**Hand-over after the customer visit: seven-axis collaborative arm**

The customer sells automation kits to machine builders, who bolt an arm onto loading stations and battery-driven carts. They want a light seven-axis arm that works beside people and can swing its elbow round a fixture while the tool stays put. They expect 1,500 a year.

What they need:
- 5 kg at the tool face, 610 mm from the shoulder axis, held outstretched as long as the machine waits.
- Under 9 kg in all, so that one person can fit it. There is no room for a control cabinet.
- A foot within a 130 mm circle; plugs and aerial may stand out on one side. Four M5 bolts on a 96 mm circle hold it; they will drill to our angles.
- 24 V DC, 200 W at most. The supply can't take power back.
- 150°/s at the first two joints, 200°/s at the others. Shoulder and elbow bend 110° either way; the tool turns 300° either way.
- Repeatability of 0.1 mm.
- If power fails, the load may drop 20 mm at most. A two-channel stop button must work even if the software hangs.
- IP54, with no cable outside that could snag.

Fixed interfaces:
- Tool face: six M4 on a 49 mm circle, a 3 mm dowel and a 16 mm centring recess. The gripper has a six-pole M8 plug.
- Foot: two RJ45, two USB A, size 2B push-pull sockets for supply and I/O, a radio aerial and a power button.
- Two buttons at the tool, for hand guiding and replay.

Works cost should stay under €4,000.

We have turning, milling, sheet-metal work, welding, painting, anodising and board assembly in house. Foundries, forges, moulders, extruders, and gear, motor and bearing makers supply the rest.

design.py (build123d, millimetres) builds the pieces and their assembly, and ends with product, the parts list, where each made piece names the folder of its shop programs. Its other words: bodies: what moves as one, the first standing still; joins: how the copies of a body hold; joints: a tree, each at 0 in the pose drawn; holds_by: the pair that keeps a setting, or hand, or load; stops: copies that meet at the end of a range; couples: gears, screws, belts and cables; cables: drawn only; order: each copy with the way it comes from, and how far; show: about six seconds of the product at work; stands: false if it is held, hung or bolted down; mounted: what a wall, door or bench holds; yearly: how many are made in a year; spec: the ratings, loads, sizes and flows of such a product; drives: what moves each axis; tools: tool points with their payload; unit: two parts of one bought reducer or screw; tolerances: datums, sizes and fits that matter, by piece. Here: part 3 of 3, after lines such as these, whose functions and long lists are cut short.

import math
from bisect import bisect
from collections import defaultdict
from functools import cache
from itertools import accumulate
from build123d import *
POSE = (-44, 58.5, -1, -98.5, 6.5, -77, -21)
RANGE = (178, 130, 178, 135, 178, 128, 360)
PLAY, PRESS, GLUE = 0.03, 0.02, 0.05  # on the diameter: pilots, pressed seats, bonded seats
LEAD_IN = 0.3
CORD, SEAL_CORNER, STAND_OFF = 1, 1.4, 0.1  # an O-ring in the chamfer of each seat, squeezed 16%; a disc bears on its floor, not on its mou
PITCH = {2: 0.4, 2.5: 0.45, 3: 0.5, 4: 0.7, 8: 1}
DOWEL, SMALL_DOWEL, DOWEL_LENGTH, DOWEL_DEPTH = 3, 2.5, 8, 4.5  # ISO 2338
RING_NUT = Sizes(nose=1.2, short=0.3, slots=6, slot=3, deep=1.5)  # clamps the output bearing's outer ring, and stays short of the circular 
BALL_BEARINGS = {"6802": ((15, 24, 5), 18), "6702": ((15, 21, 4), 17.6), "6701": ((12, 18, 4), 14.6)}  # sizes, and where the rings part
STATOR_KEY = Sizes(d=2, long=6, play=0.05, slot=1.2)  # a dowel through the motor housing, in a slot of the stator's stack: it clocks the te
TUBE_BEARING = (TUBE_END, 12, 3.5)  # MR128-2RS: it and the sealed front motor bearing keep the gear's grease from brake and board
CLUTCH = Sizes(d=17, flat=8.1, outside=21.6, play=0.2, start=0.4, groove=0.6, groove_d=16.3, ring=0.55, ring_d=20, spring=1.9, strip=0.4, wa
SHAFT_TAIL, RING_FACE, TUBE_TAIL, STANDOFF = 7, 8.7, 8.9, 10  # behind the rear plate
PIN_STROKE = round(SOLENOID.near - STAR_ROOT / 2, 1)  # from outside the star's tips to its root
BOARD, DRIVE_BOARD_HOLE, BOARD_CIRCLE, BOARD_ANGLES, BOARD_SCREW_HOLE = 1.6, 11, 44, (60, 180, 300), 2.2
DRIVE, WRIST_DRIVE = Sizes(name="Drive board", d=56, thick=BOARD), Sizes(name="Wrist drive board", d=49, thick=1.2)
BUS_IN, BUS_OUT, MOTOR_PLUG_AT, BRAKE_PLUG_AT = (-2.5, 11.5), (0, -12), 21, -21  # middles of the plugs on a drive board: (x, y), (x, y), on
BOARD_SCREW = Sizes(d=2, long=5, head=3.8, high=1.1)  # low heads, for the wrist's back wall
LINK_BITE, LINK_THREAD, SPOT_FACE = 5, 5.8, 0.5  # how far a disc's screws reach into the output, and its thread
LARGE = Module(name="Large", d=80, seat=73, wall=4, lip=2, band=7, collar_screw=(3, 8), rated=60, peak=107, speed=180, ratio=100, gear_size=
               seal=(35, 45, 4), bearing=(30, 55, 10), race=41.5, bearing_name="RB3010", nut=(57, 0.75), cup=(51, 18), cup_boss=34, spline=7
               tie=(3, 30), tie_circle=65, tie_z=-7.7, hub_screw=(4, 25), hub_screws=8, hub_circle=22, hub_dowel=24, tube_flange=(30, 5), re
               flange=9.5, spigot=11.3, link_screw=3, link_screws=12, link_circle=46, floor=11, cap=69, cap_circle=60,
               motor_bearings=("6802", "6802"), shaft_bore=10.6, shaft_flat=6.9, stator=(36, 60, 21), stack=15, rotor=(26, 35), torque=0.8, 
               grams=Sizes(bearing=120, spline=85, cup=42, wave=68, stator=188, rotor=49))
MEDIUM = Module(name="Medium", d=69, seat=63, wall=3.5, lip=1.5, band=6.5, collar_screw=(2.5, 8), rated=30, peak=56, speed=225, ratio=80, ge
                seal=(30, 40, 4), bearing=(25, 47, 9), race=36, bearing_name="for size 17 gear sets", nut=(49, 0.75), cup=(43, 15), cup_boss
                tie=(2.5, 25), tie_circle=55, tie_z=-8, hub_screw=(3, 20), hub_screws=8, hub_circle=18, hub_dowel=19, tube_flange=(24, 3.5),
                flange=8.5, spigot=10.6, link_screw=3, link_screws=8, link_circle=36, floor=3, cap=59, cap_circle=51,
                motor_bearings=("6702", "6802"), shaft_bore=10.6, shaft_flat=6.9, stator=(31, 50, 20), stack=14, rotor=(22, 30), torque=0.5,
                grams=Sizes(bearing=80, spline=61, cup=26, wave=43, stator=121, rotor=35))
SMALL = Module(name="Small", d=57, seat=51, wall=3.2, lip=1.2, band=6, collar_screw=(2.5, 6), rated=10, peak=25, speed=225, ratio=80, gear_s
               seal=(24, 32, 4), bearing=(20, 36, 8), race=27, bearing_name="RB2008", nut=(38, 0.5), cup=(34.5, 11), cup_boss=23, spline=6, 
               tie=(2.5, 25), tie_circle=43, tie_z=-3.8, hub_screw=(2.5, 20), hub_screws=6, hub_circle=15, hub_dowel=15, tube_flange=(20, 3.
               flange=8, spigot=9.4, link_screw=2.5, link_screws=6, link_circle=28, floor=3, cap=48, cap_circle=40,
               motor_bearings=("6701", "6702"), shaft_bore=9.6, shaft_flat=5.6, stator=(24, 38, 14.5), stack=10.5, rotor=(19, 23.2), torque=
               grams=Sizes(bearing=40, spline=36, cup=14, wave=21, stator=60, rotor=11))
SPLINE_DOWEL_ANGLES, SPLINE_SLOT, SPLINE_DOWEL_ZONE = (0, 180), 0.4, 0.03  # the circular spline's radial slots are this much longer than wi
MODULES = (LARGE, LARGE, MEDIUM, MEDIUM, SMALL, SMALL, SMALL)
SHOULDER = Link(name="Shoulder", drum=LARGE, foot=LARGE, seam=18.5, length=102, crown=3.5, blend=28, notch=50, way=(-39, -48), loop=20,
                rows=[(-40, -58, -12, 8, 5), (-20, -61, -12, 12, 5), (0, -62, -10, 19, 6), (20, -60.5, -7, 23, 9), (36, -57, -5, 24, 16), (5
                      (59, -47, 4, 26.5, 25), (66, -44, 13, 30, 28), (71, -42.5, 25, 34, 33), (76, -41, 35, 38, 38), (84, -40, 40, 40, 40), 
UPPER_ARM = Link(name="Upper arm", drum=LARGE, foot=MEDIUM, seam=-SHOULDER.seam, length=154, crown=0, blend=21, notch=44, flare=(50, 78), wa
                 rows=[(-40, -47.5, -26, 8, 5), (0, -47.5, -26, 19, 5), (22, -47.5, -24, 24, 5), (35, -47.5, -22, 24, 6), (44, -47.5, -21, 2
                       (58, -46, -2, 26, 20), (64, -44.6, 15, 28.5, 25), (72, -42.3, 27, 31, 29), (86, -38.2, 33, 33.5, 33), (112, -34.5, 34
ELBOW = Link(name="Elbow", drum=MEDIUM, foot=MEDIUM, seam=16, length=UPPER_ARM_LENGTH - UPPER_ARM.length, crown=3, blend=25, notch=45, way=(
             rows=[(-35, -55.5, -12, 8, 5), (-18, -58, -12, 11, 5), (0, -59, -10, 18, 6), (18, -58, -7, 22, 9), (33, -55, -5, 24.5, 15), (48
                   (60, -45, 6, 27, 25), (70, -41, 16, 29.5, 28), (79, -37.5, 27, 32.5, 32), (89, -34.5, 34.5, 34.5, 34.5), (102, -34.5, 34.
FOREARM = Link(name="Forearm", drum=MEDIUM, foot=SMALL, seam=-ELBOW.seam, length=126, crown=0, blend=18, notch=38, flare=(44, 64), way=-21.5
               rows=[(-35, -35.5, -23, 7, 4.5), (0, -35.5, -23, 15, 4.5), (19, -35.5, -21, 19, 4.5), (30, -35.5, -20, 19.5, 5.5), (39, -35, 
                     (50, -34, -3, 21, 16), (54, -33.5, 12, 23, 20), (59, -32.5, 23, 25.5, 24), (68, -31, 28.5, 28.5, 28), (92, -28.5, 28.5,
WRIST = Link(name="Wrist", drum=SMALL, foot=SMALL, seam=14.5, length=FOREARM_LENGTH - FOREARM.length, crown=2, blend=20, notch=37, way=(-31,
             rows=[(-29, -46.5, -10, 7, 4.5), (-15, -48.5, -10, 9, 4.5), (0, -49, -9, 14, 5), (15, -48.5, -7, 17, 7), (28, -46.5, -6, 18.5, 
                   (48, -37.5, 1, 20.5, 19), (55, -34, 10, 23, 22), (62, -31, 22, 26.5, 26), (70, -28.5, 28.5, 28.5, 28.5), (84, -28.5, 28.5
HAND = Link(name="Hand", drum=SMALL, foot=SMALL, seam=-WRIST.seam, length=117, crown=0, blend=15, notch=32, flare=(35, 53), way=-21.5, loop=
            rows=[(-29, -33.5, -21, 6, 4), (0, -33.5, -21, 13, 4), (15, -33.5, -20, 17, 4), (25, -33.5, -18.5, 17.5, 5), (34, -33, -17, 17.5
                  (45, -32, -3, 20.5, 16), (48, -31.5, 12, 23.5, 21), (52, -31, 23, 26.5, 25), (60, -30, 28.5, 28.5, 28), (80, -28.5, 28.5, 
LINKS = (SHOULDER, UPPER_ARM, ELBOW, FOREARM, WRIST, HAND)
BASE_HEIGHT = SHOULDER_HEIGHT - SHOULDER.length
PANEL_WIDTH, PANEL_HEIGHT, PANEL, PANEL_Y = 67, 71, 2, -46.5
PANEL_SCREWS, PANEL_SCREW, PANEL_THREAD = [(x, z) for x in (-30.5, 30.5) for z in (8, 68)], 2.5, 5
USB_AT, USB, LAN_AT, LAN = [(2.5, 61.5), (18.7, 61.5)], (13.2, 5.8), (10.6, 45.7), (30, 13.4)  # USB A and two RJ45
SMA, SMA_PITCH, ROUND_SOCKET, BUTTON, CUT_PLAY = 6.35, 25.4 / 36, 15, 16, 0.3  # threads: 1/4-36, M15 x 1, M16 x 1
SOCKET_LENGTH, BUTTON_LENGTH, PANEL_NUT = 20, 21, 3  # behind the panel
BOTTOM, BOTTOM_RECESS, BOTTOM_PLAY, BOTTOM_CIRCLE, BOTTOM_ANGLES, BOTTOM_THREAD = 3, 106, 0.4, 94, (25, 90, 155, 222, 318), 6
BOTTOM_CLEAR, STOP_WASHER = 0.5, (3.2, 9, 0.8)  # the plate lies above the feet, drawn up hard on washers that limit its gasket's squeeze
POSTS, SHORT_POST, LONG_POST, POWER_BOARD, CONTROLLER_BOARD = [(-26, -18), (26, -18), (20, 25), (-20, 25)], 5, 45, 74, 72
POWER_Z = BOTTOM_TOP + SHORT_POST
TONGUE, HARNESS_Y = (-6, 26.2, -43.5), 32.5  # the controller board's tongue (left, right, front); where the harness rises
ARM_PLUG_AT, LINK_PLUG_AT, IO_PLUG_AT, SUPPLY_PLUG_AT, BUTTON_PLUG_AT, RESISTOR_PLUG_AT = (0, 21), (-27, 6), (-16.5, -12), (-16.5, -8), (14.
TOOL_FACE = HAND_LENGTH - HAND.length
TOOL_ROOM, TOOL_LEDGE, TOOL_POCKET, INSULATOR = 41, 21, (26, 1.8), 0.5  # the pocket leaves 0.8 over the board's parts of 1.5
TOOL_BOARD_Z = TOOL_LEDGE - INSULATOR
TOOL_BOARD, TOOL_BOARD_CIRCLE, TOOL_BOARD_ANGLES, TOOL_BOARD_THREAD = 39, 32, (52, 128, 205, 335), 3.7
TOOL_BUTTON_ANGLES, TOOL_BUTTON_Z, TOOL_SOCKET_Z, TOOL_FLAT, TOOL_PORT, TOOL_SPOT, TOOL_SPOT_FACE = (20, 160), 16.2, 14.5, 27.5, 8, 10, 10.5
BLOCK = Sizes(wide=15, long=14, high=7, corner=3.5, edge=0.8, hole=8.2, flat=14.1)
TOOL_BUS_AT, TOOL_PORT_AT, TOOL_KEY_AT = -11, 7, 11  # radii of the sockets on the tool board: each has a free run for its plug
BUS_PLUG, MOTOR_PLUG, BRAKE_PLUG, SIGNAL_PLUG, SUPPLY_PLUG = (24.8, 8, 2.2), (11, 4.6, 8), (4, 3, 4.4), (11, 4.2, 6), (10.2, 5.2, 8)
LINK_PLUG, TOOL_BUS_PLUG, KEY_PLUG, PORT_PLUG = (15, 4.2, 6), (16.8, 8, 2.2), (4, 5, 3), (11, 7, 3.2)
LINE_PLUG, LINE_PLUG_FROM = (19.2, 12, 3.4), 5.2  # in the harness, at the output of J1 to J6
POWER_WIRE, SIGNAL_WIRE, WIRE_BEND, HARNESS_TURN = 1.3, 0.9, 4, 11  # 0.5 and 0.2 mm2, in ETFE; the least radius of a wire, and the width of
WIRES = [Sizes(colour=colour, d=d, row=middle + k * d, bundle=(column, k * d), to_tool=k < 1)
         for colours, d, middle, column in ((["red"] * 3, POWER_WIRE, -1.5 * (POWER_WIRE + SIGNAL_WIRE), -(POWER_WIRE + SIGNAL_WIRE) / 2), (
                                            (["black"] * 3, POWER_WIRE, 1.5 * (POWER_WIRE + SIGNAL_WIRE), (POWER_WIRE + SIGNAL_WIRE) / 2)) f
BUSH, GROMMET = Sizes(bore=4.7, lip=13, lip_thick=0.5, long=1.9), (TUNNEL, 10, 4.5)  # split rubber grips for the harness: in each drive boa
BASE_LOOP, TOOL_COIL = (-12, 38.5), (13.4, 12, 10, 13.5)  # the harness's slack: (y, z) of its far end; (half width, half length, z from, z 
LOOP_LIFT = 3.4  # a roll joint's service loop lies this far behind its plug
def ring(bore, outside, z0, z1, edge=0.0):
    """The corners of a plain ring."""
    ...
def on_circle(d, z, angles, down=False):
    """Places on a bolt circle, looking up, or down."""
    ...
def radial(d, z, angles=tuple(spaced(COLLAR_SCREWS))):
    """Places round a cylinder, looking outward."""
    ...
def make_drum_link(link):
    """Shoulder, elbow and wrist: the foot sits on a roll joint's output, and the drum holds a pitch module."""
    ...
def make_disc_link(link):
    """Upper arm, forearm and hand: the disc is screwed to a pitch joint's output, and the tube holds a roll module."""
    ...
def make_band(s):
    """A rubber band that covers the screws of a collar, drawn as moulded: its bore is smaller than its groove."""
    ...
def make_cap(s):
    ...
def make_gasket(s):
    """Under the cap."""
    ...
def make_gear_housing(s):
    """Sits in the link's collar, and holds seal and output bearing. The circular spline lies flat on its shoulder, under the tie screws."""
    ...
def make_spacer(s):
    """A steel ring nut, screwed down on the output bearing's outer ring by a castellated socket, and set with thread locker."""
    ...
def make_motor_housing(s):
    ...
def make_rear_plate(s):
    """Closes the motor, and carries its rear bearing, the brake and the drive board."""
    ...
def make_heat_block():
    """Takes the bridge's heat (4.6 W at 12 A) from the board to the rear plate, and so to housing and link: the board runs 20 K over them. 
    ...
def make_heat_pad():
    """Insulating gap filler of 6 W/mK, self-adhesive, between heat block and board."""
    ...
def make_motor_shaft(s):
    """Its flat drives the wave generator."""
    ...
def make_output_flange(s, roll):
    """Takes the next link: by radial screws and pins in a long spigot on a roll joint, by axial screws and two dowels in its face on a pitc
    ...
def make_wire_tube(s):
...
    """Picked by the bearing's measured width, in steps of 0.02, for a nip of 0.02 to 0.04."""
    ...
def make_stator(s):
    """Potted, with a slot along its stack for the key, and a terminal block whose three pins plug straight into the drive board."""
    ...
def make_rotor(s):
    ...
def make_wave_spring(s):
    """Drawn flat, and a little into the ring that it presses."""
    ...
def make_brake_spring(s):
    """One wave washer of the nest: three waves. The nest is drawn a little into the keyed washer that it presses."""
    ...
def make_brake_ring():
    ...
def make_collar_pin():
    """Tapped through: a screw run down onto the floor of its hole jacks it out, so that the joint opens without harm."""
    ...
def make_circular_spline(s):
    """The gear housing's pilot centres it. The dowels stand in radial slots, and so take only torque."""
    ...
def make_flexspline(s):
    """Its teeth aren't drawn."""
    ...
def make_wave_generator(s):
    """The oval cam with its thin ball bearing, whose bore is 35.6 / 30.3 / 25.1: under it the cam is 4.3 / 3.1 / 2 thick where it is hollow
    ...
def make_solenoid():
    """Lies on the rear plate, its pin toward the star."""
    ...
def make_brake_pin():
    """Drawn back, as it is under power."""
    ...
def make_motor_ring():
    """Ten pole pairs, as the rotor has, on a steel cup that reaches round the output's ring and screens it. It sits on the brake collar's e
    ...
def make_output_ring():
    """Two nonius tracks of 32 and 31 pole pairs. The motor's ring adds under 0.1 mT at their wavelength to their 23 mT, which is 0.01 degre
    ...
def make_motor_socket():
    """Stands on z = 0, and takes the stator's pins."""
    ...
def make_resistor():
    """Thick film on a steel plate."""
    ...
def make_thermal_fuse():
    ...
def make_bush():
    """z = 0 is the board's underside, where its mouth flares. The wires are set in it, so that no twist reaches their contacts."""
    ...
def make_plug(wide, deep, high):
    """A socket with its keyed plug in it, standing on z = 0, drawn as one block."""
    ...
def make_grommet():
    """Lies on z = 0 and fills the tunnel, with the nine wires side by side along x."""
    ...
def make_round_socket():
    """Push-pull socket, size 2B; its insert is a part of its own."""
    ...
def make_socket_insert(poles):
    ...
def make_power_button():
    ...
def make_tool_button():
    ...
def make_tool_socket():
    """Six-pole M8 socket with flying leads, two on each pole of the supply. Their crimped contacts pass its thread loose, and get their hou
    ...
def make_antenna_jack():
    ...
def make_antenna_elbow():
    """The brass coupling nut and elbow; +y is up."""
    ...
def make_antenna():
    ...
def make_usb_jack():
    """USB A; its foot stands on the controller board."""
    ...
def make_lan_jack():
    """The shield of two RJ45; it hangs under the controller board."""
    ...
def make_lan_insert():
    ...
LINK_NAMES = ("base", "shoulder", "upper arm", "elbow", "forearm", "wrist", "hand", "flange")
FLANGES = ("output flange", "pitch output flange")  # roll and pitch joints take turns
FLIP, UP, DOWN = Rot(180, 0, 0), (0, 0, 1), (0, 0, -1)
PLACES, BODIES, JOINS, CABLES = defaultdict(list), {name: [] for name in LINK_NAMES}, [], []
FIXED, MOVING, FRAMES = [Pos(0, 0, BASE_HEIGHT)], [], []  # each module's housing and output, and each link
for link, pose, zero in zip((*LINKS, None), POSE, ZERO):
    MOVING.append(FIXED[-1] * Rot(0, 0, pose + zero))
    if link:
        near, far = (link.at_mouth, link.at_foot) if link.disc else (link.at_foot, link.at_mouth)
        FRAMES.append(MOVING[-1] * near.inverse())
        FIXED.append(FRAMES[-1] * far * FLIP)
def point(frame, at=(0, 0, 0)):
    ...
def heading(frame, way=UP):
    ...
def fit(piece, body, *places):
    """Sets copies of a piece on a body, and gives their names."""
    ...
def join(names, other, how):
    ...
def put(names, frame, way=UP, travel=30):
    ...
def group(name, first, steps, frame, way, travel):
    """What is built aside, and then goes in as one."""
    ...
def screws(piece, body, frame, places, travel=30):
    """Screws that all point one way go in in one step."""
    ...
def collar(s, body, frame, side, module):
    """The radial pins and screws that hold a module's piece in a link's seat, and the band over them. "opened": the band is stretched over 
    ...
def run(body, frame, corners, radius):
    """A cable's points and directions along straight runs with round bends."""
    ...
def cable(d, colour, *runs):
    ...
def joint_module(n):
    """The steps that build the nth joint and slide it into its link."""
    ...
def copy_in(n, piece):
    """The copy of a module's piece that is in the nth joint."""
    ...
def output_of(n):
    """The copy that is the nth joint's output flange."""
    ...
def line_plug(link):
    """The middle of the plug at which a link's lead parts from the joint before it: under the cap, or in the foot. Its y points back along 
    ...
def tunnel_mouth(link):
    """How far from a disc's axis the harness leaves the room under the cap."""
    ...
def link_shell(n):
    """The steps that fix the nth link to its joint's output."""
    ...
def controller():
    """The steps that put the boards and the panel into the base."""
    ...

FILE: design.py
def tool_end():
    """The steps that fit out the tool flange and fix it to the last joint."""
    frame, level, wall = MOVING[-1], TOOL_BOARD_Z - BOARD, TOOL_ROOM / 2 - 0.5
    board = fit("Tool board", "flange", frame * Pos(0, 0, TOOL_BOARD_Z) * Rot(0, 180, 0))
    under = lambda angle, r: frame * Rot(0, 0, angle - 90) * Pos(0, r, level) * Rot(0, 180, 0)
    plugs = (fit("Tool bus plug", "flange", under(90, TOOL_BUS_AT)) + fit("Port plug", "flange", under(90, TOOL_PORT_AT))
             + fit("Key plug", "flange", *(under(angle, TOOL_KEY_AT) for angle in TOOL_BUTTON_ANGLES)))
    steps = [*put(fit("Tool insulator", "flange", frame * Pos(0, 0, TOOL_BOARD_Z)), frame, DOWN, 25),
             *group("tool board", board, put(join(plugs, board, "solder"), frame, DOWN, 10), frame, DOWN, 25),
             *screws("Screw M2x5", "flange", frame, on_circle(TOOL_BOARD_CIRCLE, level, TOOL_BOARD_ANGLES, down=True)),
             *screws("Button block", "flange", frame, radial(2 * TOOL_FLAT, TOOL_BUTTON_Z, TOOL_BUTTON_ANGLES), 10),
             *screws("Tool button", "flange", frame, radial(2 * (TOOL_FLAT + BLOCK.high), TOOL_BUTTON_Z, TOOL_BUTTON_ANGLES), 20),
             *screws("Tool socket", "flange", frame, radial(2 * TOOL_FLAT, TOOL_SOCKET_Z, [90]), 12)]
    for angle, d, mouth in [(angle, 1.2, TOOL_KEY_AT + KEY_PLUG[1] / 2) for angle in TOOL_BUTTON_ANGLES] + [(90, 2.4, TOOL_PORT_AT + PORT_PLUG[1] / 2)]:
        cable(d, "grey", run("flange", frame * Rot(0, 0, angle), [(wall, 0, level - 2), (mouth, 0, level - 2)], 0))
    return group("tool", fit("Tool flange", "flange", frame), steps, frame, UP, 15) + collar(SMALL, "flange", frame, 1, output_of(len(LINKS)))


def in_row(*corners, twist=0):
    """Corners of the harness, (y, z) or (x, y, z), at which its wires lie side by side, in a row that is twisted about the upright."""
    return [(Vector((0, *corner)[-3:]), Vector(1, 0, 0).rotate(Axis.Z, twist)) for corner in corners]


def bundled(*corners):
    return [(corner, None) for corner, _ in in_row(*corners)]


def strand(wire, body, frame, way):
    """One wire's run along the harness's corners."""
    headings = [(b - a).normalized() for (a, _), (b, _) in zip(way, way[1:])]
    across, corners = Vector(1, 0, 0), []
    for (corner, row), before, after in zip(way, headings[:1] + headings, headings + headings[-1:]):
        (x, y), mitre = wire.bundle, (before + after).normalized()
        aside = across * x + before.cross(across) * y if row is None else row * wire.row * math.copysign(1, across.X)
        corners.append(corner + aside - before * (aside.dot(mitre) / before.dot(mitre)))
        across -= mitre * 2 * across.dot(mitre)
    return run(body, frame, corners, WIRE_BEND)


def half_twist(wire, plug):
    """Out of the power board's plug and up the base. The row turns over about its middle wire, so that each pole has the same pins here as on the drives."""
    low, high = plug + WIRE_BEND + 2, BASE_LOOP[1] - WIRE_BEND - 2
    way = in_row((ARM_PLUG_AT[1] + BUS_PLUG[1] / 2, plug), (HARNESS_Y, plug), twist=180)
    for k in range(5 if wire.row else 0):
        way += in_row((HARNESS_Y, low + (high - low) * k / 4), twist=180 - 45 * k)
    return way


def tool_coil():
    """The loose turn that winds and unwinds as J7 turns, and lets the tool flange be lifted off."""
    wide, long, low, high = TOOL_COIL
    rise, plug = (high - low) / 3, TOOL_BOARD_Z - BOARD - TOOL_BUS_PLUG[2] / 2
    return (bundled((0, 0), (0, low), (long, low), (wide, long, low), (wide, -long, low + rise), (-wide, -long, high - rise), (-wide, long, high), (long, high), (1, high))
            + in_row((-4, plug), (TOOL_BUS_AT + TOOL_BUS_PLUG[1] / 2, plug)))


def service_loop(link, plug):
    """The flat turn behind a roll joint: drawn out, it reaches past the tube's mouth, so that the module is plugged in before it enters."""
    lift, mouth = plug + LOOP_LIFT, -BUS_IN[1] - BUS_PLUG[1] / 2
    wide, near = HARNESS_TURN + 3, mouth - WIRE_BEND - 2.5
    return bundled((link.way, lift + LOOP_LIFT), (link.loop, lift), (wide, link.loop, lift), (wide, near, lift), (WIRE_BEND / 2, near, plug + POWER_WIRE)) + in_row((mouth, plug))

def harness(wire):
    """One wire of the bus: out of each drive and through its joint's tube to a line plug, and from there along the next link to the next drive.
    It is held at the drive board, and lies loose from there through tube and slack to the next grip. Its crimped contacts pass tube and tunnel singly."""
    level = lambda s: s.board_z - s.board.thick - BUS_PLUG[2] / 2
    lay = lambda *runs: cable(wire.d, wire.colour, *(strand(wire, *one) for one in runs))
    mouth, start, turn, half = BUS_IN[1] + BUS_PLUG[1] / 2, POWER_Z + BOARD + BUS_PLUG[2] / 2, HARNESS_TURN, LINE_PLUG[1] / 2
    (far, low), top = BASE_LOOP, BASE_HEIGHT + level(LARGE)
    lay(("base", Pos(), half_twist(wire, start) + in_row((HARNESS_Y, low), (far, low), (far, low + turn), (HARNESS_Y, low + turn), (HARNESS_Y, top), (mouth, top))))
    for n, s in enumerate(MODULES):
        body = LINK_NAMES[n + 1]
        into_tube = LINK_NAMES[n], FIXED[n], in_row((BUS_OUT[1] + BUS_PLUG[1] / 2, level(s))) + bundled((0, level(s) - 2), (0, level(s) + turn))
        if n == len(LINKS):
            if wire.to_tool:
                lay(into_tube, (body, MOVING[n], tool_coil()))
            continue
        link = LINKS[n]
        _, y, z = line_plug(link).position
        if link.disc:
            slot, end = link.seam - s.floor_z - SPOT_FACE - GROMMET[2] / 2, -link.length - level(link.foot)
            before = bundled((link.seam, 0)) + in_row((y, 0), (y, z + half))
            after = in_row((y, z - half), (y, WIRE_BEND - 0.7 - tunnel_mouth(link)), (slot, -tunnel_mouth(link) - 1), (slot, -link.flare[0])) + service_loop(link, end)
        else:
            end = link.seam + level(link.drum)
            before = bundled((0, -link.length), (0, z - turn), (link.loop, z - turn)) + in_row((link.loop, z), (half, z))
            after = in_row((-half, z), (-half - WIRE_BEND, z), link.way, (end, -link.drum.board.d / 2 - 2.5), (end, -mouth))
        lay(into_tube, (body, FRAMES[n], before))
        lay((body, FRAMES[n], after))


ORDER = [{"put": fit("Base", "base", Pos())}, *controller()]
for n in range(len(MODULES)):
    ORDER += joint_module(n) + (link_shell(n) if n < len(LINKS) else tool_end())
for wire in WIRES:
    harness(wire)

if __name__ == "__main__":
    assembly = Compound(children=[
        *[place * make_base() for place in PLACES["Base"]],  # Base
        *[place * make_drum_link(SHOULDER) for place in PLACES["Shoulder"]],  # Shoulder
        *[place * make_disc_link(UPPER_ARM) for place in PLACES["Upper arm"]],  # Upper arm
        *[place * make_drum_link(ELBOW) for place in PLACES["Elbow"]],  # Elbow
        *[place * make_disc_link(FOREARM) for place in PLACES["Forearm"]],  # Forearm
        *[place * make_drum_link(WRIST) for place in PLACES["Wrist"]],  # Wrist
        *[place * make_disc_link(HAND) for place in PLACES["Hand"]],  # Hand
        *[place * make_tool_flange() for place in PLACES["Tool flange"]],  # Tool flange
        *[place * make_button_block() for place in PLACES["Button block"]],  # Button block
        *[place * make_bottom_plate() for place in PLACES["Bottom plate"]],  # Bottom plate
        *[place * make_panel() for place in PLACES["Panel"]],  # Panel
        *[place * make_port_cover(USB_AT[1][0] - USB_AT[0][0] + USB[0], USB[1], USB_AT[1][0] - USB_AT[0][0], (12.5, 2.7), -1.2) for place in PLACES["USB cover"]],  # USB cover
        *[place * make_port_cover(*LAN, LAN[0] / 2 - 0.6, (11.8, 7), 1.5) for place in PLACES["Network cover"]],  # Network cover
        *[place * make_power_board() for place in PLACES["Power board"]],  # Power board
        *[place * make_controller_board() for place in PLACES["Controller board"]],  # Controller board
        *[place * make_drive_board(DRIVE) for place in PLACES["Drive board"]],  # Drive board
        *[place * make_drive_board(WRIST_DRIVE) for place in PLACES["Wrist drive board"]],  # Wrist drive board
        *[place * make_tool_board() for place in PLACES["Tool board"]],  # Tool board
        *[place * make_tool_insulator() for place in PLACES["Tool insulator"]],  # Tool insulator
        *[place * make_heat_block() for place in PLACES["Heat block"]],  # Heat block
        *[place * make_heat_pad() for place in PLACES["Heat pad"]],  # Heat pad
        *[place * make_bottom_gasket() for place in PLACES["Bottom gasket"]],  # Bottom gasket
        *[place * make_panel_gasket() for place in PLACES["Panel gasket"]],  # Panel gasket
        *[place * make_brake_collar() for place in PLACES["Brake collar"]],  # Brake collar
        *[place * make_brake_washer() for place in PLACES["Brake washer"]],  # Brake washer
        *[place * make_brake_ring() for place in PLACES["Brake retaining ring"]],  # Brake retaining ring
        *[place * make_bush() for place in PLACES["Harness bush"]],  # Harness bush
        *[place * make_grommet() for place in PLACES["Harness grommet"]],  # Harness grommet
        *[place * make_plug(*LINE_PLUG) for place in PLACES["Line plug"]],  # Line plug
        *[place * make_brake_star() for place in PLACES["Brake star"]],  # Brake star
        *[place * make_gear_housing(LARGE) for place in PLACES["Large gear housing"]],  # Large gear housing
        *[place * make_spacer(LARGE) for place in PLACES["Large spacer"]],  # Large spacer
        *[place * make_motor_housing(LARGE) for place in PLACES["Large motor housing"]],  # Large motor housing
        *[place * make_rear_plate(LARGE) for place in PLACES["Large rear plate"]],  # Large rear plate
        *[place * make_motor_shaft(LARGE) for place in PLACES["Large motor shaft"]],  # Large motor shaft
        *[place * make_output_flange(LARGE, roll=True) for place in PLACES["Large output flange"]],  # Large output flange
        *[place * make_output_flange(LARGE, roll=False) for place in PLACES["Large pitch output flange"]],  # Large pitch output flange
        *[place * make_wire_tube(LARGE) for place in PLACES["Large wire tube"]],  # Large wire tube
        *[place * make_band(LARGE) for place in PLACES["Large band"]],  # Large band
        *[place * make_cap(LARGE) for place in PLACES["Large cap"]],  # Large cap
        *[place * make_gasket(LARGE) for place in PLACES["Large gasket"]],  # Large gasket
        *[place * make_seal(LARGE) for place in PLACES["Large seal"]],  # Large seal
        *[place * make_o_ring(LARGE) for place in PLACES["Large O-ring"]],  # Large O-ring
        *[place * make_shim(LARGE) for place in PLACES["Large friction shim"]],  # Large friction shim
        *[place * make_nip_shim(LARGE) for place in PLACES["Large nip shim"]],  # Large nip shim
        *[place * make_brake_spring(LARGE) for place in PLACES["Large brake spring"]],  # Large brake spring
        *[place * make_stator(LARGE) for place in PLACES["Large stator"]],  # Large stator
        *[place * make_rotor(LARGE) for place in PLACES["Large rotor"]],  # Large rotor
        *[place * make_circular_spline(LARGE) for place in PLACES["Large circular spline"]],  # Large circular spline
        *[place * make_flexspline(LARGE) for place in PLACES["Large flexspline"]],  # Large flexspline
        *[place * make_wave_generator(LARGE) for place in PLACES["Large wave generator"]],  # Large wave generator
        *[place * make_race(LARGE.bearing, LARGE.race, False) for place in PLACES["Large output bearing outer ring"]],  # Large output bearing outer ring
        *[place * make_race(LARGE.bearing, LARGE.race, True) for place in PLACES["Large output bearing inner ring"]],  # Large output bearing inner ring
        *[place * make_gear_housing(MEDIUM) for place in PLACES["Medium gear housing"]],  # Medium gear housing
        *[place * make_spacer(MEDIUM) for place in PLACES["Medium spacer"]],  # Medium spacer
        *[place * make_motor_housing(MEDIUM) for place in PLACES["Medium motor housing"]],  # Medium motor housing
        *[place * make_rear_plate(MEDIUM) for place in PLACES["Medium rear plate"]],  # Medium rear plate
        *[place * make_motor_shaft(MEDIUM) for place in PLACES["Medium motor shaft"]],  # Medium motor shaft
        *[place * make_output_flange(MEDIUM, roll=True) for place in PLACES["Medium output flange"]],  # Medium output flange
        *[place * make_output_flange(MEDIUM, roll=False) for place in PLACES["Medium pitch output flange"]],  # Medium pitch output flange
        *[place * make_wire_tube(MEDIUM) for place in PLACES["Medium wire tube"]],  # Medium wire tube
        *[place * make_band(MEDIUM) for place in PLACES["Medium band"]],  # Medium band
        *[place * make_cap(MEDIUM) for place in PLACES["Medium cap"]],  # Medium cap
        *[place * make_gasket(MEDIUM) for place in PLACES["Medium gasket"]],  # Medium gasket
        *[place * make_seal(MEDIUM) for place in PLACES["Medium seal"]],  # Medium seal
        *[place * make_o_ring(MEDIUM) for place in PLACES["Medium O-ring"]],  # Medium O-ring
        *[place * make_shim(MEDIUM) for place in PLACES["Medium friction shim"]],  # Medium friction shim
        *[place * make_nip_shim(MEDIUM) for place in PLACES["Medium nip shim"]],  # Medium nip shim
        *[place * make_brake_spring(MEDIUM) for place in PLACES["Medium brake spring"]],  # Medium brake spring
        *[place * make_stator(MEDIUM) for place in PLACES["Medium stator"]],  # Medium stator
        *[place * make_rotor(MEDIUM) for place in PLACES["Medium rotor"]],  # Medium rotor
        *[place * make_circular_spline(MEDIUM) for place in PLACES["Medium circular spline"]],  # Medium circular spline
        *[place * make_flexspline(MEDIUM) for place in PLACES["Medium flexspline"]],  # Medium flexspline
        *[place * make_wave_generator(MEDIUM) for place in PLACES["Medium wave generator"]],  # Medium wave generator
        *[place * make_race(MEDIUM.bearing, MEDIUM.race, False) for place in PLACES["Medium output bearing outer ring"]],  # Medium output bearing outer ring
        *[place * make_race(MEDIUM.bearing, MEDIUM.race, True) for place in PLACES["Medium output bearing inner ring"]],  # Medium output bearing inner ring
        *[place * make_gear_housing(SMALL) for place in PLACES["Small gear housing"]],  # Small gear housing
        *[place * make_spacer(SMALL) for place in PLACES["Small spacer"]],  # Small spacer
        *[place * make_motor_housing(SMALL) for place in PLACES["Small motor housing"]],  # Small motor housing
        *[place * make_rear_plate(SMALL) for place in PLACES["Small rear plate"]],  # Small rear plate
        *[place * make_motor_shaft(SMALL) for place in PLACES["Small motor shaft"]],  # Small motor shaft
        *[place * make_output_flange(SMALL, roll=True) for place in PLACES["Small output flange"]],  # Small output flange
        *[place * make_output_flange(SMALL, roll=False) for place in PLACES["Small pitch output flange"]],  # Small pitch output flange
        *[place * make_wire_tube(SMALL) for place in PLACES["Small wire tube"]],  # Small wire tube
        *[place * make_band(SMALL) for place in PLACES["Small band"]],  # Small band
        *[place * make_cap(SMALL) for place in PLACES["Small cap"]],  # Small cap
        *[place * make_gasket(SMALL) for place in PLACES["Small gasket"]],  # Small gasket
        *[place * make_seal(SMALL) for place in PLACES["Small seal"]],  # Small seal
        *[place * make_o_ring(SMALL) for place in PLACES["Small O-ring"]],  # Small O-ring
        *[place * make_shim(SMALL) for place in PLACES["Small friction shim"]],  # Small friction shim
        *[place * make_nip_shim(SMALL) for place in PLACES["Small nip shim"]],  # Small nip shim
        *[place * make_brake_spring(SMALL) for place in PLACES["Small brake spring"]],  # Small brake spring
        *[place * make_stator(SMALL) for place in PLACES["Small stator"]],  # Small stator
        *[place * make_rotor(SMALL) for place in PLACES["Small rotor"]],  # Small rotor
        *[place * make_circular_spline(SMALL) for place in PLACES["Small circular spline"]],  # Small circular spline
        *[place * make_flexspline(SMALL) for place in PLACES["Small flexspline"]],  # Small flexspline
        *[place * make_wave_generator(SMALL) for place in PLACES["Small wave generator"]],  # Small wave generator
        *[place * make_race(SMALL.bearing, SMALL.race, False) for place in PLACES["Small output bearing outer ring"]],  # Small output bearing outer ring
        *[place * make_race(SMALL.bearing, SMALL.race, True) for place in PLACES["Small output bearing inner ring"]],  # Small output bearing inner ring
        *[place * make_race(*BALL_BEARINGS["6802"], False) for place in PLACES["Bearing 6802 outer ring"]],  # Bearing 6802 outer ring
        *[place * make_race(*BALL_BEARINGS["6802"], True) for place in PLACES["Bearing 6802 inner ring"]],  # Bearing 6802 inner ring
        *[place * make_wave_spring(LARGE) for place in PLACES["Wave spring 6802"]],  # Wave spring 6802
        *[place * make_race(*BALL_BEARINGS["6702"], False) for place in PLACES["Bearing 6702 outer ring"]],  # Bearing 6702 outer ring
        *[place * make_race(*BALL_BEARINGS["6702"], True) for place in PLACES["Bearing 6702 inner ring"]],  # Bearing 6702 inner ring
        *[place * make_wave_spring(SMALL) for place in PLACES["Wave spring 6702"]],  # Wave spring 6702
        *[place * make_race(*BALL_BEARINGS["6701"], False) for place in PLACES["Bearing 6701 outer ring"]],  # Bearing 6701 outer ring
        *[place * make_race(*BALL_BEARINGS["6701"], True) for place in PLACES["Bearing 6701 inner ring"]],  # Bearing 6701 inner ring
        *[place * make_race(TUBE_BEARING, 10, False) for place in PLACES["Bearing MR128 outer ring"]],  # Bearing MR128 outer ring
        *[place * make_race(TUBE_BEARING, 10, True) for place in PLACES["Bearing MR128 inner ring"]],  # Bearing MR128 inner ring
        *[place * make_solenoid() for place in PLACES["Brake solenoid"]],  # Brake solenoid
        *[place * make_brake_pin() for place in PLACES["Brake pin"]],  # Brake pin
        *[place * make_motor_ring() for place in PLACES["Motor encoder ring"]],  # Motor encoder ring
        *[place * make_output_ring() for place in PLACES["Output encoder ring"]],  # Output encoder ring
        *[place * make_hexagon(3.5, STANDOFF, 2, 3, 5) for place in PLACES["Board standoff"]],  # Board standoff
        *[place * make_hexagon(3.5, STANDOFF, 2, 6, 5) for place in PLACES["Long-stud standoff"]],  # Long-stud standoff
        *[place * make_hexagon(5, SHORT_POST, 3, BOTTOM, 4.2) for place in PLACES["Short post"]],  # Short post
        *[place * make_hexagon(5, LONG_POST, 3, 5, 8) for place in PLACES["Long post"]],  # Long post
        *[place * make_round(*ring(0, DOWEL, 0, DOWEL_LENGTH, LEAD_IN)) for place in PLACES["Dowel"]],  # Dowel
        *[place * make_round(*ring(0, SMALL_DOWEL, 0, DOWEL_LENGTH, 0.2)) for place in PLACES["Small dowel"]],  # Small dowel
        *[place * make_round(*ring(0, STATOR_KEY.d, 0, STATOR_KEY.long, 0.2)) for place in PLACES["Stator key"]],  # Stator key
        *[place * make_collar_pin() for place in PLACES["Collar pin"]],  # Collar pin
        *[place * make_round(*ring(*STOP_WASHER[:2], 0, STOP_WASHER[2])) for place in PLACES["Stop washer"]],  # Stop washer
        *[place * make_resistor() for place in PLACES["Chopper resistor"]],  # Chopper resistor
        *[place * make_thermal_fuse() for place in PLACES["Thermal fuse"]],  # Thermal fuse
        *[place * make_screw("low", BOARD_SCREW.d, BOARD_SCREW.long) for place in PLACES["Board screw"]],  # Board screw
        *[place * make_screw("ISO7380", 3, 4) for place in PLACES["Resistor screw"]],  # Resistor screw
        *[place * make_screw("ISO7380", PANEL_SCREW, 6) for place in PLACES["Panel screw"]],  # Panel screw
        *[place * make_screw("ISO10642", 2.5, 8) for place in PLACES["Sunk screw M2.5x8"]],  # Sunk screw M2.5x8
        *[place * make_screw("ISO10642", 2.5, 12) for place in PLACES["Sunk screw M2.5x12"]],  # Sunk screw M2.5x12
        *[place * make_screw("ISO4762", 2, 5) for place in PLACES["Screw M2x5"]],  # Screw M2x5
        *[place * make_screw("ISO4762", 2.5, 8) for place in PLACES["Screw M2.5x8"]],  # Screw M2.5x8
        *[place * make_screw("ISO4762", 2.5, 20) for place in PLACES["Screw M2.5x20"]],  # Screw M2.5x20
        *[place * make_screw("ISO4762", 2.5, 25) for place in PLACES["Screw M2.5x25"]],  # Screw M2.5x25
        *[place * make_screw("ISO4762", 3, 8) for place in PLACES["Screw M3x8"]],  # Screw M3x8
        *[place * make_screw("ISO4762", 3, 16) for place in PLACES["Screw M3x16"]],  # Screw M3x16
        *[place * make_screw("ISO4762", 3, 20) for place in PLACES["Screw M3x20"]],  # Screw M3x20
        *[place * make_screw("ISO4762", 3, 30) for place in PLACES["Screw M3x30"]],  # Screw M3x30
        *[place * make_screw("ISO4762", 4, 25) for place in PLACES["Screw M4x25"]],  # Screw M4x25
        *[place * make_screw("ISO10642", 2.5, 6) for place in PLACES["Sunk screw M2.5x6"]],  # Sunk screw M2.5x6
        *[place * make_screw("ISO10642", 3, 8) for place in PLACES["Sunk screw M3x8"]],  # Sunk screw M3x8
        *[place * make_plug(*BUS_PLUG) for place in PLACES["Bus plug"]],  # Bus plug
        *[place * make_plug(*TOOL_BUS_PLUG) for place in PLACES["Tool bus plug"]],  # Tool bus plug
        *[place * make_motor_socket() for place in PLACES["Motor plug"]],  # Motor plug
        *[place * make_plug(*BRAKE_PLUG) for place in PLACES["Brake plug"]],  # Brake plug
        *[place * make_plug(*SIGNAL_PLUG) for place in PLACES["Signal plug"]],  # Signal plug
        *[place * make_plug(*LINK_PLUG) for place in PLACES["Link plug"]],  # Link plug
        *[place * make_plug(*SUPPLY_PLUG) for place in PLACES["Supply plug"]],  # Supply plug
        *[place * make_plug(*KEY_PLUG) for place in PLACES["Key plug"]],  # Key plug
        *[place * make_plug(*PORT_PLUG) for place in PLACES["Port plug"]],  # Port plug
        *[place * make_round_socket() for place in PLACES["Supply socket"]],  # Supply socket
        *[place * make_socket_insert(2) for place in PLACES["Supply insert"]],  # Supply insert
        *[place * make_round_socket() for place in PLACES["Signal socket"]],  # Signal socket
        *[place * make_socket_insert(8) for place in PLACES["Signal insert"]],  # Signal insert
        *[place * make_hexagon(17, PANEL_NUT, ROUND_SOCKET) for place in PLACES["Socket nut"]],  # Socket nut
        *[place * make_power_button() for place in PLACES["Power button"]],  # Power button
        *[place * make_hexagon(19, PANEL_NUT, BUTTON) for place in PLACES["Button nut"]],  # Button nut
        *[place * make_antenna_jack() for place in PLACES["Antenna jack"]],  # Antenna jack
        *[place * make_hexagon(8, 2, SMA) for place in PLACES["Antenna nut"]],  # Antenna nut
        *[place * make_antenna_elbow() for place in PLACES["Antenna elbow"]],  # Antenna elbow
        *[place * make_antenna() for place in PLACES["Antenna"]],  # Antenna
        *[place * make_usb_jack() for place in PLACES["USB jack"]],  # USB jack
        *[place * make_lan_jack() for place in PLACES["Network jack"]],  # Network jack
        *[place * make_lan_insert() for place in PLACES["Network insert"]],  # Network insert
        *[place * make_tool_button() for place in PLACES["Tool button"]],  # Tool button
        *[place * make_tool_socket() for place in PLACES["Tool socket"]],  # Tool socket
    ])


def threaded(threads):
    """threads: (male, diameter, pitch, z from, z to)."""
    return {"threads": [{"male": male, "d": d, "pitch": pitch, "from": [0, 0, z0], "to": [0, 0, z1]} for male, d, pitch, z0, z1 in threads]} if threads else {}


def made(name, material, finish, *threads):
    return {name: {"folder": name.lower().replace(" ", "_"), "material": material, "finish": finish} | threaded(threads)}


def bought(name, what, finish, material, grams, *threads):
    return {name: {"bought": what, "finish": finish, "material": material, "grams": grams} | threaded(threads)}


def rings(name, what, grams):
    return bought(f"{name} outer ring", what, "steel", "bearing steel 100Cr6", 0.6 * grams) | bought(f"{name} inner ring", what, "steel", "bearing steel 100Cr6", 0.4 * grams)


def module_pieces(s):
    gear = f"strain wave gear set, high-torque teeth on a cup shortened to {s.cup[1]}, size {s.gear_size}, ratio {s.ratio}, {s.rated} N m"
    motor = f"frameless brushless motor {s.stator[1]} x {s.stator[2]}, 24 V, {s.torque} N m, with key slot and plug-in terminal"
    nested, free, newtons = s.clutch
    pieces = (made(f"{s.name} gear housing", "aluminium 6061-T6", "aluminium", (False, *s.nut, s.spline_z, s.thread_z))
              | made(f"{s.name} spacer", "alloy steel 42CrMo4", "steel", (True, *s.nut, s.cup_z - RING_NUT.nose, s.nut_z)))
    for piece in ("motor housing", "rear plate", *FLANGES, "wire tube"):
        pieces |= made(f"{s.name} {piece}", "aluminium 7075-T6" if piece in (*FLANGES, "wire tube") else "aluminium 6061-T6", "aluminium")
    return (pieces | made(f"{s.name} motor shaft", "alloy steel 42CrMo4", "steel") | made(f"{s.name} cap", "aluminium 6061-T6", "#3a3b3e paint")
            | made(f"{s.name} band", "rubber EPDM", "black rubber") | made(f"{s.name} gasket", "rubber NBR", "black rubber")
            | rings(f"{s.name} output bearing", "crossed roller bearing %s, %g x %g x %g" % (s.bearing_name, *s.bearing), s.grams.bearing)
            | bought(f"{s.name} seal", "radial shaft seal %g x %g x %g" % s.seal, "black rubber", "rubber NBR", 3)
            | {f"{s.name} O-ring": {"bought": f"ORING {s.seat}x{CORD}"}}
            | bought(f"{s.name} friction shim", f"diamond-coated friction shim, size {s.gear_size}", "steel", "spring steel", round(s.cup_boss ** 2 / 1500, 1))
            | bought(f"{s.name} nip shim", f"graded shim ring, bore {s.bearing[0]}, 0.16 to 0.32 thick", "steel", "spring steel", round(s.bearing[0] / 80, 1))
            | bought(f"{s.name} brake spring", f"wave washer 17.4 x 21.4 x {CLUTCH.strip}; a nest of {nested} stands {free} free and gives {newtons} N at {CLUTCH.spring}", "steel", "spring steel", 0.4)
            | bought(f"{s.name} circular spline", gear, "blackened steel", "ductile iron", s.grams.spline)
            | bought(f"{s.name} flexspline", gear, "steel", "alloy steel 42CrMo4", s.grams.cup)
            | bought(f"{s.name} wave generator", gear, "steel", "bearing steel 100Cr6", s.grams.wave)
            | bought(f"{s.name} stator", motor, "copper", "copper", s.grams.stator)
            | bought(f"{s.name} rotor", motor, "blackened steel", "mild steel S235", s.grams.rotor))


PIECES = made("Base", "aluminium A356", "white paint")
for link in LINKS:
    PIECES |= made(link.name, "aluminium A356", "white paint")
for s in (LARGE, MEDIUM, SMALL):
    PIECES |= module_pieces(s)
for name in (DRIVE.name, WRIST_DRIVE.name, "Power board", "Controller board", "Tool board"):
    PIECES |= made(name, "FR4", "green plastic")
for name in sorted(PLACES):
    standard = {"Screw": "ISO4762", "Sunk screw": "ISO10642"}.get(name.rpartition(" M")[0])
    PIECES |= {name: {"bought": f"{standard} {name.split()[-1]}", "finish": "blackened steel"}} if standard else {}
for name, size, what in (("Bus", BUS_PLUG, "10-way 2.0 mm locking, 6.5 A a pin"), ("Tool bus", TOOL_BUS_PLUG, "6-way 2.0 mm locking, 6.5 A a pin"), ("Brake", BRAKE_PLUG, "2-way 1.0 mm"),
                         ("Signal", SIGNAL_PLUG, "8-way 1.0 mm, 1 A a pin"), ("Supply", SUPPLY_PLUG, "XT30, 2-way, 30 A"), ("Key", KEY_PLUG, "2-way 1.0 mm, side entry"),
                         ("Link", LINK_PLUG, "12-way 1.0 mm, 1 A a pin"), ("Port", PORT_PLUG, "8-way 1.0 mm, side entry, 2 A a pin")):
    PIECES |= bought(f"{name} plug", f"board connector with keyed plug, {what}", "#e8e2d0 plastic", "PA6", round(math.prod(size) / 700, 2))
SOLENOID_NAME = "spring-applied pin brake solenoid 24 V, 3 W to pull and 0.5 W to hold"
SUPPLY_NAME, SIGNAL_NAME, NETWORK_NAME = "push-pull socket 2B, 2-pole, 24 V 25 A", "push-pull socket 2B, 8-pole", "double RJ45 jack with magnetics"
ANTENNA_NAME = "2.4 GHz stub antenna with SMA elbow"

PIECES |= (made("Bottom plate", "aluminium 5052-H32", "aluminium") | made("Panel", "aluminium 5052-H32", "#1d2a7c paint")
           | made("Tool flange", "aluminium 6061-T6", "aluminium") | made("Button block", "aluminium 6061-T6", "aluminium") | made("Tool insulator", "PET", "white plastic")
           | made("Brake star", "phosphor bronze", "phosphor bronze") | made("Brake collar", "alloy steel 42CrMo4", "steel") | made("Brake washer", "spring steel", "steel")
           | made("Heat block", "aluminium 6061-T6", "aluminium") | made("Heat pad", "silicone", "grey rubber")
           | made("Bottom gasket", "rubber NBR", "black rubber") | made("Panel gasket", "rubber NBR", "black rubber")
           | made("USB cover", "rubber EPDM", "black rubber") | made("Network cover", "rubber EPDM", "black rubber")
           | bought("Brake retaining ring", "spiral retaining ring for a 17 shaft, 0.55 thick", "steel", "spring steel", 0.4)
           | bought("Collar pin", "pull dowel pin 3 m6 x 6, hardened and ground, tapped M2 through", "steel", "bearing steel 100Cr6", 0.2)
           | bought("Stop washer", "large washer ISO 7093 M3, 3.2 x 9 x 0.8", "steel", "stainless steel 304", 0.35)
           | bought("Chopper resistor", "thick-film braking resistor on steel, 2.2 ohm, 500 W for 2 s, 40 W steady, with leads", "steel", "stainless steel 430", 14)
           | bought("Thermal fuse", "flat thermal cut-off fuse 133 C, 15 A at 32 V DC, with leads", "white plastic", "bakelite", 0.6)
           | bought("Motor plug", "blind-mate board socket for three 2 mm pins at 3.5, 20 A steady, 30 A peak", "yellow plastic", "PA6", 1.2)
           | bought("Harness bush", "split rubber grommet 11, for a bundle of 4.7", "black rubber", "rubber NBR", 0.2)
           | bought("Harness grommet", "split rubber grommet 16 x 4.5, 10 long, for flat cable 10.5 x 1.3", "black rubber", "rubber NBR", 0.7)
           | bought("Line plug", "in-line cable plug pair, keyed and locking, 9-way 2.0 mm, 6.5 A a pin", "#e8e2d0 plastic", "PA6", 1.2)
           | {f"Bearing 6802 {side} ring": {"bought": "BEARING 6802"} for side in ("outer", "inner")}  # the sealed kind, 2RS
           | rings("Bearing 6702", "sealed thin ball bearing 6702-2RS, 15 x 21 x 4", 3.5)
           | rings("Bearing 6701", "sealed thin ball bearing 6701-2RS, 12 x 18 x 4", 3)
           | rings("Bearing MR128", "sealed miniature ball bearing MR128-2RS, 8 x 12 x 3.5", 1)
           | bought("Wave spring 6802", "bearing preload wave spring 24, free height 1.6, 30 N", "steel", "spring steel", 0.3)
           | bought("Wave spring 6702", "bearing preload wave spring 21, free height 1.6, 20 N", "steel", "spring steel", 0.2)
           | bought("Brake solenoid", SOLENOID_NAME, "zinc steel", "mild steel S235", 4) | bought("Brake pin", SOLENOID_NAME, "steel", "tool steel O1", 0.3)
           | bought("Motor encoder ring", "multipole magnetic encoder ring 36, 10 pole pairs, on a steel screening cup", "blackened steel", "stainless steel 430", 7)
           | bought("Output encoder ring", "nonius magnetic encoder ring 29.6, 32 and 31 pole pairs, on its hub", "blackened steel", "stainless steel 430", 4)
           | bought("Board screw", "low-head socket screw M2 x 5, head 3.8 x 1.1", "blackened steel", "alloy steel 42CrMo4", 0.2, (True, BOARD_SCREW.d, PITCH[BOARD_SCREW.d], 0, -BOARD_SCREW.long))
           | bought("Board standoff", "hexagon standoff M2 x 10, stud 3", "brass", "brass C360", 0.9, (True, 2, 0.4, 0, -3), (False, 2, 0.4, STANDOFF, STANDOFF - 5))
           | bought("Long-stud standoff", "hexagon standoff M2 x 10, stud 6", "brass", "brass C360", 1, (True, 2, 0.4, 0, -6), (False, 2, 0.4, STANDOFF, STANDOFF - 5))
           | bought("Short post", "hexagon standoff M3 x 5, stud 3", "brass", "brass C360", 1, (True, 3, 0.5, 0, -BOTTOM), (False, 3, 0.5, SHORT_POST, SHORT_POST - 4.2))
           | bought("Long post", "hexagon standoff M3 x 45, stud 5", "brass", "brass C360", 8, (True, 3, 0.5, 0, -5), (False, 3, 0.5, LONG_POST, LONG_POST - 8))
           | {"Dowel": {"bought": f"ISO2338 {DOWEL}x{DOWEL_LENGTH}"}, "Small dowel": {"bought": f"ISO2338 {SMALL_DOWEL}x{DOWEL_LENGTH}"},
              "Stator key": {"bought": f"ISO2338 {STATOR_KEY.d}x{STATOR_KEY.long}"},
              "Panel screw": {"bought": f"ISO7380 M{PANEL_SCREW}x6", "finish": "steel"}, "Resistor screw": {"bought": "ISO7380 M3x4", "finish": "steel"}}
           | bought("Supply socket", SUPPLY_NAME, "chrome", "brass C360", 14, (True, ROUND_SOCKET, 1, 0, -12)) | bought("Supply insert", SUPPLY_NAME, "#d8c690 plastic", "PBT-GF30", 3)
           | bought("Signal socket", SIGNAL_NAME, "chrome", "brass C360", 14, (True, ROUND_SOCKET, 1, 0, -12)) | bought("Signal insert", SIGNAL_NAME, "#d8c690 plastic", "PBT-GF30", 3)
           | bought("Socket nut", "panel nut M15 x 1", "chrome", "brass C360", 2, (False, ROUND_SOCKET, 1, 0, PANEL_NUT))
           | bought("Power button", "latching push button 16 mm, 24 V 3 A, ring lit", "chrome", "stainless steel 304", 14, (True, BUTTON, 1, 0, -14))
           | bought("Button nut", "panel nut M16 x 1", "chrome", "brass C360", 3, (False, BUTTON, 1, 0, PANEL_NUT))
           | bought("Antenna jack", "SMA bulkhead jack with pigtail", "brass", "brass C360", 3, (True, SMA, SMA_PITCH, 7, -PANEL))
           | bought("Antenna nut", "SMA panel nut 1/4-36", "brass", "brass C360", 0.4, (False, SMA, SMA_PITCH, 0, 2))
           | bought("Antenna elbow", ANTENNA_NAME, "brass", "brass C360", 4, (False, SMA, SMA_PITCH, 2, 7)) | bought("Antenna", ANTENNA_NAME, "black plastic", "ABS", 4)
           | bought("USB jack", "USB A jack, raised", "steel", "stainless steel 304", 2)
           | bought("Network jack", NETWORK_NAME, "steel", "brass C260", 4) | bought("Network insert", NETWORK_NAME, "black plastic", "PBT-GF30", 3)
           | bought("Tool button", "push button M8 x 1, 24 V 1 A", "chrome", "stainless steel 304", 5, (True, TOOL_PORT, 1, 0, TOOL_ROOM / 2 - 0.5 - TOOL_FLAT - BLOCK.high))
           | bought("Tool socket", "M8 panel socket with flying leads, 6-pole, 24 V 1.5 A", "chrome", "brass C360", 5, (True, TOOL_PORT, 1, 0, TOOL_ROOM / 2 - 0.5 - TOOL_FLAT)))
for name in ("Wave spring 6802", "Wave spring 6702", "Large brake spring", "Medium brake spring", "Small brake spring"):
    PIECES[name]["flexible"] = True


def spline_seat(s):
    """What a gear housing's drawing holds closer than usual: the circular spline's pilot, and the dowel holes to it."""
    pilot, dowels = [0, 0, s.motor_z], [point(place) for place in on_circle(s.tie_circle, s.spline_z + DOWEL_DEPTH / 2, SPLINE_DOWEL_ANGLES)]
    return {"general": "ISO 2768-mK",
            "features": [{"at": pilot, "d": s.gear + PLAY, "size": "H7"}, *({"at": at, "d": s.spline_dowel - PRESS, "size": "H7", "position": SPLINE_DOWEL_ZONE} for at in dowels)]}


def move(seconds, *angles):
    return {"move": {f"J{n + 1}": angle - POSE[n] for n, angle in enumerate(angles)}, "seconds": seconds}


AXES = [{"on": LINK_NAMES[n], "type": "hinge", "at": point(frame), "axis": heading(frame)} for n, frame in enumerate(FIXED)]

product = {
    "name": "Seven-axis lightweight collaborative arm",
    "yearly": 1500,
    "pieces": PIECES,
    "bodies": BODIES,
    "joins": JOINS,
    "tolerances": {f"{s.name} gear housing": spline_seat(s) for s in (LARGE, MEDIUM, SMALL)},
    # J1 to J7 have no stops: their ranges are the controller's, which also keeps a folded arm off its own base.
    # A brake pin is held back by its coil, and driven in by its spring; holds_by names the unit for both
    "joints": [axis | {"name": f"J{n + 1}", "moves": LINK_NAMES[n + 1], "range": [-RANGE[n] - POSE[n], RANGE[n] - POSE[n]]} for n, axis in enumerate(AXES)]
              + [axis | {"name": f"J{n + 1} motor", "moves": f"rotor {n + 1}"} for n, axis in enumerate(AXES)]
              + [axis | {"name": f"J{n + 1} clutch", "on": f"rotor {n + 1}", "moves": f"star {n + 1}", "holds_by": [f"Brake washer-{n + 1}", f"Brake star-{n + 1}"]} for n, axis in enumerate(AXES)]
              + [{"name": f"J{n + 1} brake", "type": "slide", "on": LINK_NAMES[n], "moves": f"brake pin {n + 1}", "at": point(place), "axis": heading(place, DOWN), "range": [0, PIN_STROKE],
                  "holds_by": [f"Brake solenoid-{n + 1}", f"Brake pin-{n + 1}"]} for n, place in enumerate(PLACES["Brake pin"])],
    "stops": [{"joint": f"J{k} brake", "at": at, "between": [f"Brake pin-{k}", f"{other}-{k}"]} for k in range(1, len(PLACES["Brake pin"]) + 1) for at, other in ((0, "Brake solenoid"), (PIN_STROKE, "Brake star"))],
    "couples": [{"follows": f"J{n + 1} motor", "drive": f"J{n + 1}", "ratio": -s.ratio, "between": [copy_in(n, "wave generator"), copy_in(n, "flexspline")], "unit": True} for n, s in enumerate(MODULES)],
    # Ratings are at the joint, after the strain wave gear.
    "drives": [{"joint": f"J{n + 1}", "by": [copy_in(n, "stator"), copy_in(n, "rotor")], "rated": s.rated, "peak": s.peak, "speed": s.speed, "brake": True} for n, s in enumerate(MODULES)],
    "tools": [{"on": "Tool flange-1", "at": point(MOVING[-1], (0, 0, TOOL_FACE)), "payload_kg": 5}],
    # Rails. 24 V (20 to 30), 8.3 A: outside supply, supply socket, red and black 1.5 mm2 leads, the power board's 15 A fuse.
    #   Drive 24 V: from the fuse through a soft start (0.5 A), a 17 A limit and a blocking diode, along the bus from board to board to J7 and the tool board. Each pole has
    #   three 0.5 mm2 wires and three Pico-Lock 2.0 pins, 19.5 A (to the tool board, which has a 2 A fuse: two; from there to the tool socket, 1.5 A: two pins of 1.0 pitch).
    #   The controller shares the supply's 200 W among the joints, and gives peak torque at low speed.
    #   It slows joints that brake together or too often, and limits the speed at which a load comes down.
    #   When the arm brakes, a chopper holds this rail 7% over the supply: by the orange leads its resistor takes 300 W, against 252 W from J2 at its peak.
    #   If the chopper sticks on, the thermal fuse in one of these leads opens at 133 C.
    #   Safe 24 V, 0.9 A: from a 1.5 A fuse through both stop relays, by the yellow wire of the bus. It alone feeds the brakes' coils, and no gate driver is enabled without it.
    #   5 V, 3 A: the power board's converter, by three pins a pole of the grey link cable to the controller (0.45 A) and its USB ports (0.5 A each, behind switches that limit at 1 A).
    #   5 V and 3.3 V, 0.2 A: converters on each drive board; 3.3 V on the tool board.
    # Each motor (12 / 8 / 3 A rated, 22 / 14 / 7 A peak): three half bridges on its drive board, into which its terminal plugs. Each brake: a low-side switch on that board, by the blue lead.
    # Both encoders of a joint: sensors on its drive board, facing the rings. CAN, in the white and green wires: controller, link cable, power board, J1 to J7, tool board.
    # Power button, behind a 1 A fuse: grey lead to the power board; it switches the 5 V converter and the stop circuit. Tool buttons and tool socket: grey leads to the tool board. There is no fan.
    # Stop button: outside, two channels through the signal socket and the link cable, behind a 0.2 A resettable fuse. Each holds one force-guided relay, and the first also the soft start.
    #   Open or unplugged, it takes the safe rail away: all bridges go off and all brakes close, whatever the motors feed back. The controller reads both channels and the relays' break contacts,
    #   and starts only if they agree. A second processor, on the power board, reads speed and current from the CAN pair, and opens both relays past its limits, or when a drive stops reporting.
    # Each wire of the bus is drawn. Blue leads have two cores and grey ones up to twelve, and are drawn as one strand
    # The panel's leads have 60 of slack for taking it off, and are drawn without
    "cables": CABLES,
    "order": ORDER,  # each lead is plugged in just before its board, module or cover goes in; a plug and its socket are one piece here
    "show": [move(1.1, -100, -35, 0, -75, 0, -70, 0), move(0.5, -100, -55, 0, -70, 0, -55, 0), move(0.5, -100, -30, 0, -70, 0, -80, 0),
             move(1.2, -10, -10, 70, -45, -80, -30, 160), move(1.2, 80, -30, 0, -70, 0, -80, 90), move(0.6, 80, -55, 0, -70, 0, -55, 90), move(1.3, *POSE)],
    "stands": False,
    "mounted": ["Base-1"],  # by the user's four M5 bolts
    "spec": {"grams": 7920, "volts": 24, "watts": 200, "ip": 54},  # IP54 is the arm's; the USB and network jacks in the panel are closed only under their covers
}
